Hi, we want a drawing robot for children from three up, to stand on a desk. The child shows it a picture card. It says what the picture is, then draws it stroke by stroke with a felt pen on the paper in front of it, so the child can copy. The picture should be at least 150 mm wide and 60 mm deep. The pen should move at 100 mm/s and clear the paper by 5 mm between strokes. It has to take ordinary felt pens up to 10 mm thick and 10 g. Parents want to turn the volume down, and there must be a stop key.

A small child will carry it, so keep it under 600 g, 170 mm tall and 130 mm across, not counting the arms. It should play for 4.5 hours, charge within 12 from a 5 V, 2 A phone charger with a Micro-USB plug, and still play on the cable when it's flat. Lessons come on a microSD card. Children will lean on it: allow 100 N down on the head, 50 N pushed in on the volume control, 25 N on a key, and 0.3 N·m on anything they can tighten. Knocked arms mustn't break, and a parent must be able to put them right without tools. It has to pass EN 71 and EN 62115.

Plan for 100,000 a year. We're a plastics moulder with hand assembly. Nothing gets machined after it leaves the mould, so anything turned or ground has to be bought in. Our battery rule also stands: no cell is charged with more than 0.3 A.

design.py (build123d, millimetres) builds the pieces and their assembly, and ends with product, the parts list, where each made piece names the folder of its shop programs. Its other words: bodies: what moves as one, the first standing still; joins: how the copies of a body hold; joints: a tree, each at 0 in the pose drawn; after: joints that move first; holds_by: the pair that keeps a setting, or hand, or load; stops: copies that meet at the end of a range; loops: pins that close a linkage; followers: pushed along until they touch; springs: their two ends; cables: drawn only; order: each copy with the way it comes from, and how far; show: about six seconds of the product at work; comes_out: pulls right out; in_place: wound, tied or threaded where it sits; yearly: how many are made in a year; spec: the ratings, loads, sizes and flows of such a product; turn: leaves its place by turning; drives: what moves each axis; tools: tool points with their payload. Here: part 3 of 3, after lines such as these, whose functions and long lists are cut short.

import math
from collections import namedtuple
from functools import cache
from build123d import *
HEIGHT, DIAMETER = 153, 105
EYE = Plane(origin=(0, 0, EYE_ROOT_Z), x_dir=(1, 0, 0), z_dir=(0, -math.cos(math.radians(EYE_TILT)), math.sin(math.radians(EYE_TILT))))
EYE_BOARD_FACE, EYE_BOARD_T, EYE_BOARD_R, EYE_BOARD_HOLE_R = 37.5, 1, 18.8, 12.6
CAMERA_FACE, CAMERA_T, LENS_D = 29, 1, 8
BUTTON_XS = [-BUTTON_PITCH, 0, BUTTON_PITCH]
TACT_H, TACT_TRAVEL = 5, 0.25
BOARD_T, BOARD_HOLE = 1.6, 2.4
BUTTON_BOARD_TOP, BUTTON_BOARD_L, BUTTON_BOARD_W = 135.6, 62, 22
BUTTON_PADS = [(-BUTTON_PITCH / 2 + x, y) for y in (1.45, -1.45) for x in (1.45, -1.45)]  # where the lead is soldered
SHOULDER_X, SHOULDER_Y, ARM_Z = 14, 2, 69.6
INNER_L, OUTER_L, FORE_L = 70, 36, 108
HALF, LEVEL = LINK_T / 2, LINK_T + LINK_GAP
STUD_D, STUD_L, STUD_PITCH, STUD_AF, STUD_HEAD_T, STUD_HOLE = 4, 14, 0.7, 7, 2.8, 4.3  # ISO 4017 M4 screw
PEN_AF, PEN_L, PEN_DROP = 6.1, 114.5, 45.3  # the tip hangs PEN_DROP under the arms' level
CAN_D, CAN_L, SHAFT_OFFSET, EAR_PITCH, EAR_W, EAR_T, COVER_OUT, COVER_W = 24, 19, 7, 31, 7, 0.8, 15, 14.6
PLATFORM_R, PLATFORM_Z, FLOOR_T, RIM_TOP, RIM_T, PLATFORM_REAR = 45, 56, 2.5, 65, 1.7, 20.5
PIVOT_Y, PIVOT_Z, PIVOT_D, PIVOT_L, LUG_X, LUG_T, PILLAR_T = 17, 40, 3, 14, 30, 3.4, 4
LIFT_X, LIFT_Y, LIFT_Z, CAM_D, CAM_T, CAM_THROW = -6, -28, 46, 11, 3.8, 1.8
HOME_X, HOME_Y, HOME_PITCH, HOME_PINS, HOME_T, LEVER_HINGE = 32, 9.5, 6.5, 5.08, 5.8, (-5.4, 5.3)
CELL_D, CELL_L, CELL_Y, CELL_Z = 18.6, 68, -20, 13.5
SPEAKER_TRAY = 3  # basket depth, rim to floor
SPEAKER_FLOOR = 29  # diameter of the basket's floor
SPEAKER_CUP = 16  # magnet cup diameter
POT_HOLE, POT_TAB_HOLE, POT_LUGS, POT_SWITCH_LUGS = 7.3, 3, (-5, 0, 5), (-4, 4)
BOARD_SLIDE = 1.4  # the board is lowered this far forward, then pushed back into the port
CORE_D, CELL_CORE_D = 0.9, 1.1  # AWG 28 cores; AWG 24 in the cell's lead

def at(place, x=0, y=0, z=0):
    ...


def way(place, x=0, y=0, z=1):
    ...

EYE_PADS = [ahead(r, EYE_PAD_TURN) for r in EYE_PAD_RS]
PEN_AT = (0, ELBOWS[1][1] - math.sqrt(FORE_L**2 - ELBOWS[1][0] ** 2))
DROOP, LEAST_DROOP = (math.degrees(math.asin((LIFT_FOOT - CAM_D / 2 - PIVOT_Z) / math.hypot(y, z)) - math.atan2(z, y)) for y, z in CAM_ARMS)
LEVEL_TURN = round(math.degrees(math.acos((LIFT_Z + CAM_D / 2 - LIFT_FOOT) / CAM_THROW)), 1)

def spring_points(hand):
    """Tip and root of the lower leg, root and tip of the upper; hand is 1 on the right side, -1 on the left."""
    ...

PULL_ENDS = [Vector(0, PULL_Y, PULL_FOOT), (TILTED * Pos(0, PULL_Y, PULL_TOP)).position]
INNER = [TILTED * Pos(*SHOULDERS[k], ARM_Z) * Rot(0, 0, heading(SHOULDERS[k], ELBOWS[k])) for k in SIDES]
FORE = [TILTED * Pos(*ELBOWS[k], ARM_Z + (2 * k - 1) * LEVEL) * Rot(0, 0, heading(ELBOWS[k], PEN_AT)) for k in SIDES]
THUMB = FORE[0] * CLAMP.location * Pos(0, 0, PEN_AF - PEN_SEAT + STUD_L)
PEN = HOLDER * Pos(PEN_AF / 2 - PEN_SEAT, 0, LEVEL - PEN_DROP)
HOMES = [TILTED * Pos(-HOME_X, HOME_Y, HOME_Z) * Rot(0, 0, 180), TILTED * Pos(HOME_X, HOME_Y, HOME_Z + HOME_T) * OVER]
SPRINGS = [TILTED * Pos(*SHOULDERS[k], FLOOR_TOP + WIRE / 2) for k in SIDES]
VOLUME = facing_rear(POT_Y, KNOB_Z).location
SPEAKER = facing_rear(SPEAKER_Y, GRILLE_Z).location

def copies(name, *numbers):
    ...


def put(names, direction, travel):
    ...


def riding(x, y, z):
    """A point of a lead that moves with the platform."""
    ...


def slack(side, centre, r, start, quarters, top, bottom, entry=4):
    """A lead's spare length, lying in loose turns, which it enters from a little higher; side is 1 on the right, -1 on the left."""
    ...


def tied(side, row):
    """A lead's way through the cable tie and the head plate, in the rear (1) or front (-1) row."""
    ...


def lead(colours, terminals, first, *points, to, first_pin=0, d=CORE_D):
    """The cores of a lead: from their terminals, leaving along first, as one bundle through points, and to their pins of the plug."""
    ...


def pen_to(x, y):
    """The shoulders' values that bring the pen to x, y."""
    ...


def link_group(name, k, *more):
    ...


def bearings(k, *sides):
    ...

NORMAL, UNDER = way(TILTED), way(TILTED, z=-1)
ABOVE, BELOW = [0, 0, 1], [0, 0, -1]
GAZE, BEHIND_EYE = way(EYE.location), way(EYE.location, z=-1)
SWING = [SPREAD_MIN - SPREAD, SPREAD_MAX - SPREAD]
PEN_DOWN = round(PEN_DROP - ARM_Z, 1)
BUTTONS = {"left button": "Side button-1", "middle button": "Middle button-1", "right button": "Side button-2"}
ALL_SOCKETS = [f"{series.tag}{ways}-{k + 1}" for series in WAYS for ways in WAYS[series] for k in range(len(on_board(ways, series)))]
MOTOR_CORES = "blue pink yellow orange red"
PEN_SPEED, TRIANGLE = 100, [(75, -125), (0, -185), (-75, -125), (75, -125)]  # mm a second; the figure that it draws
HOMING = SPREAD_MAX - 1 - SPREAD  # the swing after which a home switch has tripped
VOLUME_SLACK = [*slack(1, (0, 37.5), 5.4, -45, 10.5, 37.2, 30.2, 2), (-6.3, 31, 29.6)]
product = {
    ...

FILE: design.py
    "joins": [
        # The links and the couplings' plates are welded by ultrasound; the ridge that melts into the seam is left out
        # Hubs and cam grip by crush ribs, the knob on splines. Both pads are self-adhesive. The upper forearm's ring shuts the clamp nut in its slot.
        # The pivot pins are a light press, and lie captive between the platform's braces and the waist band.
        ["Foot pad-1", "Base-1", "glue"], ["Port surround-1", "Base-1", "glue"], ["Cell pad-1", "Frame-1", "glue"],
        ["Slot trim-1", "Middle shell-1", "glue"], ["Slot trim-2", "Dome-1", "glue"],
        ["Eye ring-1", "Dome-1", "glue"], ["Camera mask-1", "Eye ring-1", "glue"], ["Eye window-1", "Camera mask-1", "glue"],
        *[[f"Tactile switch-{k}", "Button board-1", "solder"] for k in (1, 2, 3)],
        *[[copy, f"Tactile plunger-{k + 1}", "rests"] for k, copy in enumerate(BUTTONS.values())],
        *[[f"Socket {n}", "Control board-1", "solder"] for n in ALL_SOCKETS], *[[f"Plug {n}", f"Socket {n}", "press"] for n in ALL_SOCKETS],
        ["Knob-1", "Volume shaft-1", "press"], ["Lift cam-1", "Stepper shaft-3", "press"],
        *[join for k, side in ((1, "Left"), (2, "Right")) for join in (
            [f"Pivot pin-{k}", "Frame-1", "press"], [f"Cable tie-{k}", "Head plate-1", "tie"], [f"Inner arm bottom-{k}", f"Stepper shaft-{k}", "press"],
            [f"Inner arm top-{k}", f"Inner arm bottom-{k}", "weld"], [f"{side} outer arm top-1", f"{side} outer arm bottom-1", "weld"],
            [f"{side} forearm top-1", f"{side} forearm bottom-1", "weld"],
            [f"Lug plate-{k}", f"Inner arm bottom-{k}", "weld"], [f"Notch plate-{k}", f"{side} outer arm top-1", "weld"], [f"Magnet-{k}", f"Magnet-{k + 2}", "magnet"])],
        *[[f"Bearing outer ring-{k}", "Left forearm top-1" if k % 2 else "Right forearm bottom-1", "press"] for k in (1, 2, 3, 4)],
        ["Elbow cap-1", "Left forearm bottom-1", "glue"], ["Elbow cap-2", "Right forearm top-1", "glue"],
        ["Pen sleeve-1", "Left forearm top-1", "glue"], ["Thumbscrew head-1", "Thumbscrew stud-1", "overmould"],
    ],

    "joints": [
        {"name": "lift", "type": "hinge", "on": "body", "moves": "cam", "at": [0, LIFT_Y, LIFT_Z], "axis": [-1, 0, 0], "range": [0, 180]},
        # The tilt's range is what the cam gives; with the linkage off, the balance spring raises the platform a little further, to its stop
        {"name": "tilt", "type": "hinge", "on": "body", "moves": "platform", "at": [0, PIVOT_Y, PIVOT_Z], "axis": [-1, 0, 0], "range": [0, round(DROOP - LEAST_DROOP, 2)]},
        # Homing, from any pose: both arms swing left in step until the left switch trips, then right in step until the right one does.
        # In step the angle between them stays as it is, so the forearms never pull straight. The trailing arm may wait at its inner stop, where its motor slips.
        # An arm goes to its outer end only with the other one drawn in.
        {"name": "left shoulder", "type": "hinge", "on": "platform", "moves": "left arm", "at": at(INNER[0]), "axis": UNDER, "range": SWING, "after": {"right shoulder": -10}},
        {"name": "right shoulder", "type": "hinge", "on": "platform", "moves": "right arm", "at": at(INNER[1]), "axis": NORMAL, "range": SWING, "after": {"left shoulder": -10}},
        # The elbows don't turn all round: the loop sets them, and a forearm that is folded back meets its coupling
        {"name": "left elbow", "type": "hinge", "on": "left arm", "moves": "left forearm", "at": at(FORE[0]), "axis": NORMAL},
        {"name": "right elbow", "type": "hinge", "on": "right arm", "moves": "right forearm", "at": at(FORE[1]), "axis": UNDER},
        {"name": "thumbscrew", "type": "screw", "on": "left forearm", "moves": "thumbscrew", "at": at(THUMB), "axis": way(THUMB), "pitch": STUD_PITCH, "range": [0, 15 * 360],
         "comes_out": True},
        {"name": "pen height", "type": "slide", "on": "left forearm", "moves": "pen", "at": at(PEN, z=PEN_DROP), "axis": NORMAL, "range": [PEN_DOWN, PEN_DROP + 2 * LEVEL],
         "after": {"thumbscrew": 180, "lift": LEVEL_TURN}, "comes_out": True, "holds_by": ["Thumbscrew stud-1", "Pen-1"]},
        {"name": "volume", "type": "hinge", "on": "body", "moves": "knob", "at": at(VOLUME), "axis": [0, -1, 0], "range": [0, 300]},
        *[{"name": f"{side} home", "type": "hinge", "on": "platform", "moves": f"{side} lever", "at": at(place, *LEVER_HINGE, HOME_T / 2), "axis": way(place, z=-1), "range": [0, 10.5]}
          for side, place in zip(("left", "right"), HOMES)],
        *[{"name": name, "type": "slide", "on": "body", "moves": name, "at": [x, 0, BUTTON_BOARD_TOP + TACT_H], "axis": BELOW, "range": [0, TACT_TRAVEL]}
          for name, x in zip(BUTTONS, BUTTON_XS)],
    ],
    "loops": [{"between": ["left forearm", "right forearm"], "at": at(FORE[1], FORE_L), "axis": NORMAL}],
    "followers": [
        {"joint": "tilt", "between": ["Platform-1", "Lift cam-1"], "toward": -1},
        {"joint": "left home", "between": ["Home lever-1", "Inner arm bottom-1"], "toward": -1},
        {"joint": "right home", "between": ["Home lever-2", "Inner arm bottom-2"], "toward": -1},
    ],
    "stops": [{"joint": "lift", "at": 0, "between": ["Lift cam-1", "Frame-1"]},
              *[{"joint": f"{side} shoulder", "at": end, "between": [f"Inner arm bottom-{k}", "Platform-1"]} for k, side in ((1, "left"), (2, "right")) for end in SWING]],
    "springs": [*[{"copy": f"{side} spring-1", "from": ["platform", at(place, *spring_points(hand)[0])], "to": [f"{side.lower()} arm", at(place, *spring_points(hand)[3])]}
                  for side, hand, place in zip(("Left", "Right"), (-1, 1), SPRINGS)],
                {"copy": "Balance spring-1", "from": ["body", at(Pos(PULL_ENDS[0]))], "to": ["platform", at(Pos(PULL_ENDS[1]))]}],
    # Estimated for this motor and its 1:32 gears, with 5 V on the coils. The balance spring takes 35 to 38 of the 47 to 70 mN m that platform and linkage weigh,
    # so the tip presses with 0.08 to 0.16 N (0.22 with a 10 g pen), and at a friction of 0.3 drags on a shoulder with 5 mN m at most (7).
    # A shoulder's spring gives 6.4 to 7.9, so its gears stay on one flank. Drag, spring and 2 for speeding up ask for 14 (16); the cam asks for 3.
    "drives": [{"joint": joint, "by": [f"Stepper motor-{k + 1}", f"Stepper shaft-{k + 1}"], "rated": 0.02, "peak": 0.03, "speed": 90, "brake": False}
               for k, joint in enumerate(("left shoulder", "right shoulder", "lift"))],
    "tools": [{"on": "Pen-1", "at": at(PEN), "payload_kg": 0.01}],
    # Rails. USB 5 V, 2 A: Micro-B socket to the charger, which takes 0.3 A
    # While USB is plugged in, a diode feeds the robot from it and a transistor parts the cell from the load: it plays on the cable, and charges all the while.
    # Cell 3.7 V, 2.6 Ah, 0.55 A on average and 1.7 A at most: cell lead, 2 A fuse, that transistor, the main transistor, then
    #   the amplifier, 5.9 V, 0.65 A from the boost converter for motors and eye light, and 3.3 V, 0.15 A from the regulator for controller, flash, card and camera.
    # The volume control's switch, rated 1 A, carries no load: by the volume lead it pulls the main transistor's gate to ground.
    # The controller measures the switched rail between strokes, with the motors off. It warns at 3.5 V; at 3.4 V, or after ten idle minutes, it shuts off converter, camera and amplifier, and sleeps.
    # Left, right and lift motor: one ULN2003 each, which loses 0.9 V and leaves the coils 5 V, 0.2 A with two phases on, by their five-wire motor leads. No brakes or encoders.
    # Home switches: controller inputs, by the home leads. Camera: serial port, by the camera lead. Buttons: inputs, by the button lead; the left one stops the motors.
    # Eye light: a transistor, by the eye lead. Speaker: the amplifier, by the speaker lead. Volume: an analogue input, by the volume lead. The knob's switch cuts all drives.
    # Every lead is long enough for the base to be lowered 70 mm and unplugged; those soldered in the head are tied to the head plate.
    "cables": [
        *[core for s, to in ((-1, "left motor"), (1, "right motor")) for core in lead(
            MOTOR_CORES, [riding(s * 34.5, SHOULDER_Y, PLATFORM_Z - CAN_L + 1)], UNDER, riding(s * 33.6, 0, 33.6), (s * 30, -4.2, 32.6), (s * 25.2, -3.6, 33.8),
            *slack(s, (17, 5), 6.3, 0, 6, 34.1, 30, 0.2), to=to)],
        *lead(MOTOR_CORES, [(LIFT_X - CAN_L + 1, LIFT_Y, 25.5)], (-1, 0, 0), (-28.2, -28, 27.6), (-29.6, -26.8, 32.5), (-29.6, -22, 36), (-27, -15.5, 34.5), (-20, -10.5, 32.6),
              (-10, -6.5, 33.5), (-6, -1.5, 36.5), *slack(1, (0, 5), 5.5, 180, -6, 39, 32, 0), to="lift motor"),
        *lead("red black white", [(25, CELL_Y + 5.6, CELL_Z + 7.5)], (0, 0.6, 0.8), (25, -8, 26.7), (25, -0.5, 28.4), (24.8, 4.2, 27.4), to="cell", d=CELL_CORE_D),
        *[core for s, place, to in zip((-1, 1), HOMES, ("left home", "right home")) for core in lead(
            "white black", [("platform", at(place, x, -5, HOME_T / 2)) for x in (0, -HOME_PINS)], (0, 1, 0), riding(s * 28.6, 20.6, 61.8), riding(s * 24, 25.4, 58.5),
            *slack(s, (22.3, 24), 4, 150, 17, 51, 34), (s * 24.5, 16.5, 30), to=to)],
        *lead("red yellow green black", [at(EYE.location, 0, 0, CAMERA_FACE - CAMERA_T - 3)], BEHIND_EYE, (-3, -8, 102), (3, 10, 108), (11, 26, 99), *tied(1, 1),
              *slack(1, (13.5, 33), 5, -90, 14.5, 52, 34), (7.2, 29.5, 30), to="camera"),
        *lead("black red", [at(EYE.location, *pad, EYE_BOARD_FACE - EYE_BOARD_T) for pad in EYE_PADS[::-1]], BEHIND_EYE, (14, -16, 92), (24, 2, 97), (17, 20, 97), *tied(1, -1), (11, 25, 63),
              *slack(1, (12, 19.5), 4.5, 90, -13, 50, 36), (15.3, 15.5, 31), to="eye light"),
        *lead("red white yellow black", [(*pad, BUTTON_BOARD_TOP - BOARD_T) for pad in BUTTON_PADS], BELOW, *slack(-1, (14, 2), 6, 180, 5, 118, 106), (-21, 0, 104), (-19, 13, 102), (-13, 26, 98), *tied(-1, 1),
              *slack(-1, (13.5, 33), 5, -90, 14, 52, 34), to="buttons"),
        *lead("black red", [at(SPEAKER, s * SPEAKER_CUP * 0.1, -(SPEAKER_FLOOR + SPEAKER_CUP) / 4, -SPEAKER_TRAY - 1.3) for s in (1, -1)], (0, -1, 0), (-2.5, 27, 96.5), (-8, 23, 95),
              *tied(-1, -1), (-11, 25, 63), *slack(-1, (12, 19.5), 4.5, 90, -13, 50, 36), (-15.3, 15.5, 31), to="speaker"),
        *lead("red blue black", [at(VOLUME, x, -17.5, -3.55) for x in POT_LUGS[::-1]], BELOW, *VOLUME_SLACK, to="volume"),
        *lead("orange black", [at(VOLUME, x, -0.25, -18) for x in POT_SWITCH_LUGS[::-1]], BELOW, (-3, 22.8, 56.5), (-4.5, 27, 50), (-1.5, 31, 44), *VOLUME_SLACK, to="volume", first_pin=3),
    ],
    "order": [
        {"put": ["Frame-1"]},
        put("Cell pad-1", BELOW, 15),
        {"group": "lift drive", "steps": [{"put": ["Stepper motor-3", "Stepper cover-3", "Stepper shaft-3"]}, put("Lift cam-1", [1, 0, 0], 12)]},
        put("@lift drive", ABOVE, 35),
        put(copies("Long screw", 21, 22), [-1, 0, 0], 12),
        put("Middle shell-1", ABOVE, 20),
        put(copies("Long screw", 5, 6, 7, 8), BELOW, 35),
        put("Slot trim-1", ABOVE, 60),
        {"group": "platform", "steps": [
            {"put": ["Platform-1"]},
            *[put([f"Stepper {part}-{k}" for part in ("motor", "cover", "shaft")], UNDER, 35) for k in (1, 2)],
            put(copies("Long screw", 17, 18, 19, 20), UNDER, 30),
            *[put([f"Home switch-{k}", f"Home lever-{k}"], NORMAL, 15) for k in (1, 2)],
            put(copies("Switch screw", 1, 2), NORMAL, 20)]},
        put("@platform", ABOVE, 75),
        put("Pivot pin-1", [-1, 0, 0], 25), put("Pivot pin-2", [1, 0, 0], 25),
        put("Balance spring-1", [0, 1, 0], 8),  # stretched and hooked on
        *[step for k, side, spring, inward in ((1, "Left", SPRINGS[0], NORMAL), (2, "Right", SPRINGS[1], UNDER)) for step in (
            {"group": f"inner arm {k}", "steps": link_group(
                "Inner arm", k, put(f"Magnet-{k}", NORMAL, 10), put(f"Lug plate-{k}", NORMAL, 10),
                {**put(f"{side} spring-1", UNDER, 15), "turn": {"at": at(spring), "axis": inward, "angle": 10}})},  # its leg is swung on to the tab's ledge
            put(f"@inner arm {k}", NORMAL, 25))],  # the spring is wound on the arm first; its lower leg is held, and set behind its boss as the arm goes on
        {"group": "head", "steps": [
            {"put": ["Dome-1"]},
            put(list(BUTTONS.values()), BELOW, 95),
            {"group": "buttons", "steps": [{"put": ["Button board-1"]}, *[put([f"Tactile switch-{k}", f"Tactile plunger-{k}"], ABOVE, 10) for k in (1, 2, 3)]]},
            put("@buttons", BELOW, 80),
            put(copies("Board screw", 5, 6, 7, 8), BELOW, 80),
            {"group": "eye", "steps": [
                {"put": ["Eye ring-1"]}, put("Camera mask-1", GAZE, 25), put("Eye window-1", GAZE, 12), put("Eye board-1", BEHIND_EYE, 15),
                put(copies("Eye screw", 1, 2), BEHIND_EYE, 15), put("Camera-1", BEHIND_EYE, 20), put(copies("Board screw", 9, 10), BEHIND_EYE, 12)]},
            put("@eye", GAZE, 35),
            {"group": "head plate", "steps": [
                {"put": ["Head plate-1"]}, put([f"Speaker {part}-1" for part in ("basket", "cone", "gasket", "terminals")], ABOVE, 20),
                put(["Volume control-1", "Volume shaft-1"], [0, -1, 0], 25), put("Volume nut-1", [0, 1, 0], 22),
                {"put": copies("Cable tie", 1, 2), "in_place": "tied"}]},
            put("@head plate", BELOW, 70),
            put(copies("Long screw", 13, 14, 15, 16), BELOW, 50),
            put("Slot trim-2", BELOW, 45)]},
        put("@head", ABOVE, 65),
        put(copies("Long screw", 9, 10, 11, 12), BELOW, 95),
        put("Knob-1", [0, 1, 0], 15),
        put("Waist band-1", BELOW, 35),  # with the body upside down; the leads hang out through it
        {"group": "base", "steps": [
            {"put": ["Base-1"]},
            {"group": "control board", "steps": [{"put": ["Control board-1"]}, put([f"Socket {n}" for n in ALL_SOCKETS], ABOVE, 10)]},
            {"put": ["@control board"], "path": [[0, -BOARD_SLIDE, 0], [0, 0, 25]]},
            put("Port surround-1", [0, 1, 0], 10),
            put(copies("Board screw", 1, 2, 3, 4), ABOVE, 25),
            put("Cell-1", ABOVE, 30),
            put([f"Plug {n}" for n in ALL_SOCKETS], ABOVE, 15)]},  # crimped on their leads before, and plugged in with the base held 70 mm off the body
        put("@base", BELOW, 70),
        put(copies("Long screw", 1, 2, 3, 4), BELOW, 30),
        put("Foot pad-1", BELOW, 5),
        {"group": "linkage", "steps": [
            *link_group("Left forearm", 1, put("Clamp nut-1", NORMAL, 12), *bearings(1, NORMAL, UNDER)),
            {"group": "right forearm", "steps": link_group("Right forearm", 1, *bearings(2, UNDER, NORMAL))},
            put("@right forearm", NORMAL, 10),
            put("Pen sleeve-1", NORMAL, 25),  # its journal is greased
            *[step for k, side, over, under in ((1, "Left", NORMAL, UNDER), (2, "Right", UNDER, NORMAL)) for step in (
                {"group": f"outer arm {k}", "steps": link_group(f"{side} outer arm", 1, put(f"Magnet-{k + 2}", UNDER, 10), put(f"Notch plate-{k}", UNDER, 10))},
                put(f"@outer arm {k}", over, 12), put(f"Wave washer-{k}", under, 8), put(f"Elbow screw-{k}", under, 15), put(f"Elbow cap-{k}", under, 8))],
            {"group": "thumbscrew", "steps": [{"put": ["Thumbscrew stud-1"]}, put("Thumbscrew head-1", way(THUMB), 8)]},
            put("@thumbscrew", way(THUMB), 15)]},
        put("@linkage", NORMAL, 15),
        put("Pen-1", NORMAL, 60),
    ],
    "show": [
        {"move": {"volume": 150, "lift": LEVEL_TURN, "left shoulder": HOMING, "right shoulder": -HOMING}, "light": True, "seconds": 1},
        {"move": {"left shoulder": -HOMING, "right shoulder": HOMING, "thumbscrew": 180}, "seconds": 1.2},
        {"move": pen_to(*TRIANGLE[0]), "seconds": 0.3},
        {"move": {"pen height": PEN_DOWN}, "seconds": 0.3},
        {"move": {"thumbscrew": 0}, "seconds": 0.3},
        *[{"move": pen_to(*b), "seconds": round(math.dist(a, b) / PEN_SPEED, 1)} for a, b in zip(TRIANGLE, TRIANGLE[1:])],
        {"move": {"lift": 180}, "seconds": 1},
        {"move": pen_to(*PEN_AT), "seconds": 0.6},
    ],
    "spec": {"grams": 516, "size": [None, None, HEIGHT], "volts": 5, "watts": 2, "run_hours": 4.5,  # 5 V is the charging supply, 2 W the mean draw from the cell
             "loads": [{"on": "Dome-1", "newtons": 100, "way": BELOW, "at": [0, -15, HEIGHT - 3.5]}, {"on": "Knob-1", "newtons": 50, "way": [0, -1, 0]},
                       {"on": "Middle button-1", "newtons": 25, "way": BELOW}, {"joint": "thumbscrew", "newton_metres": 0.3}]},
}
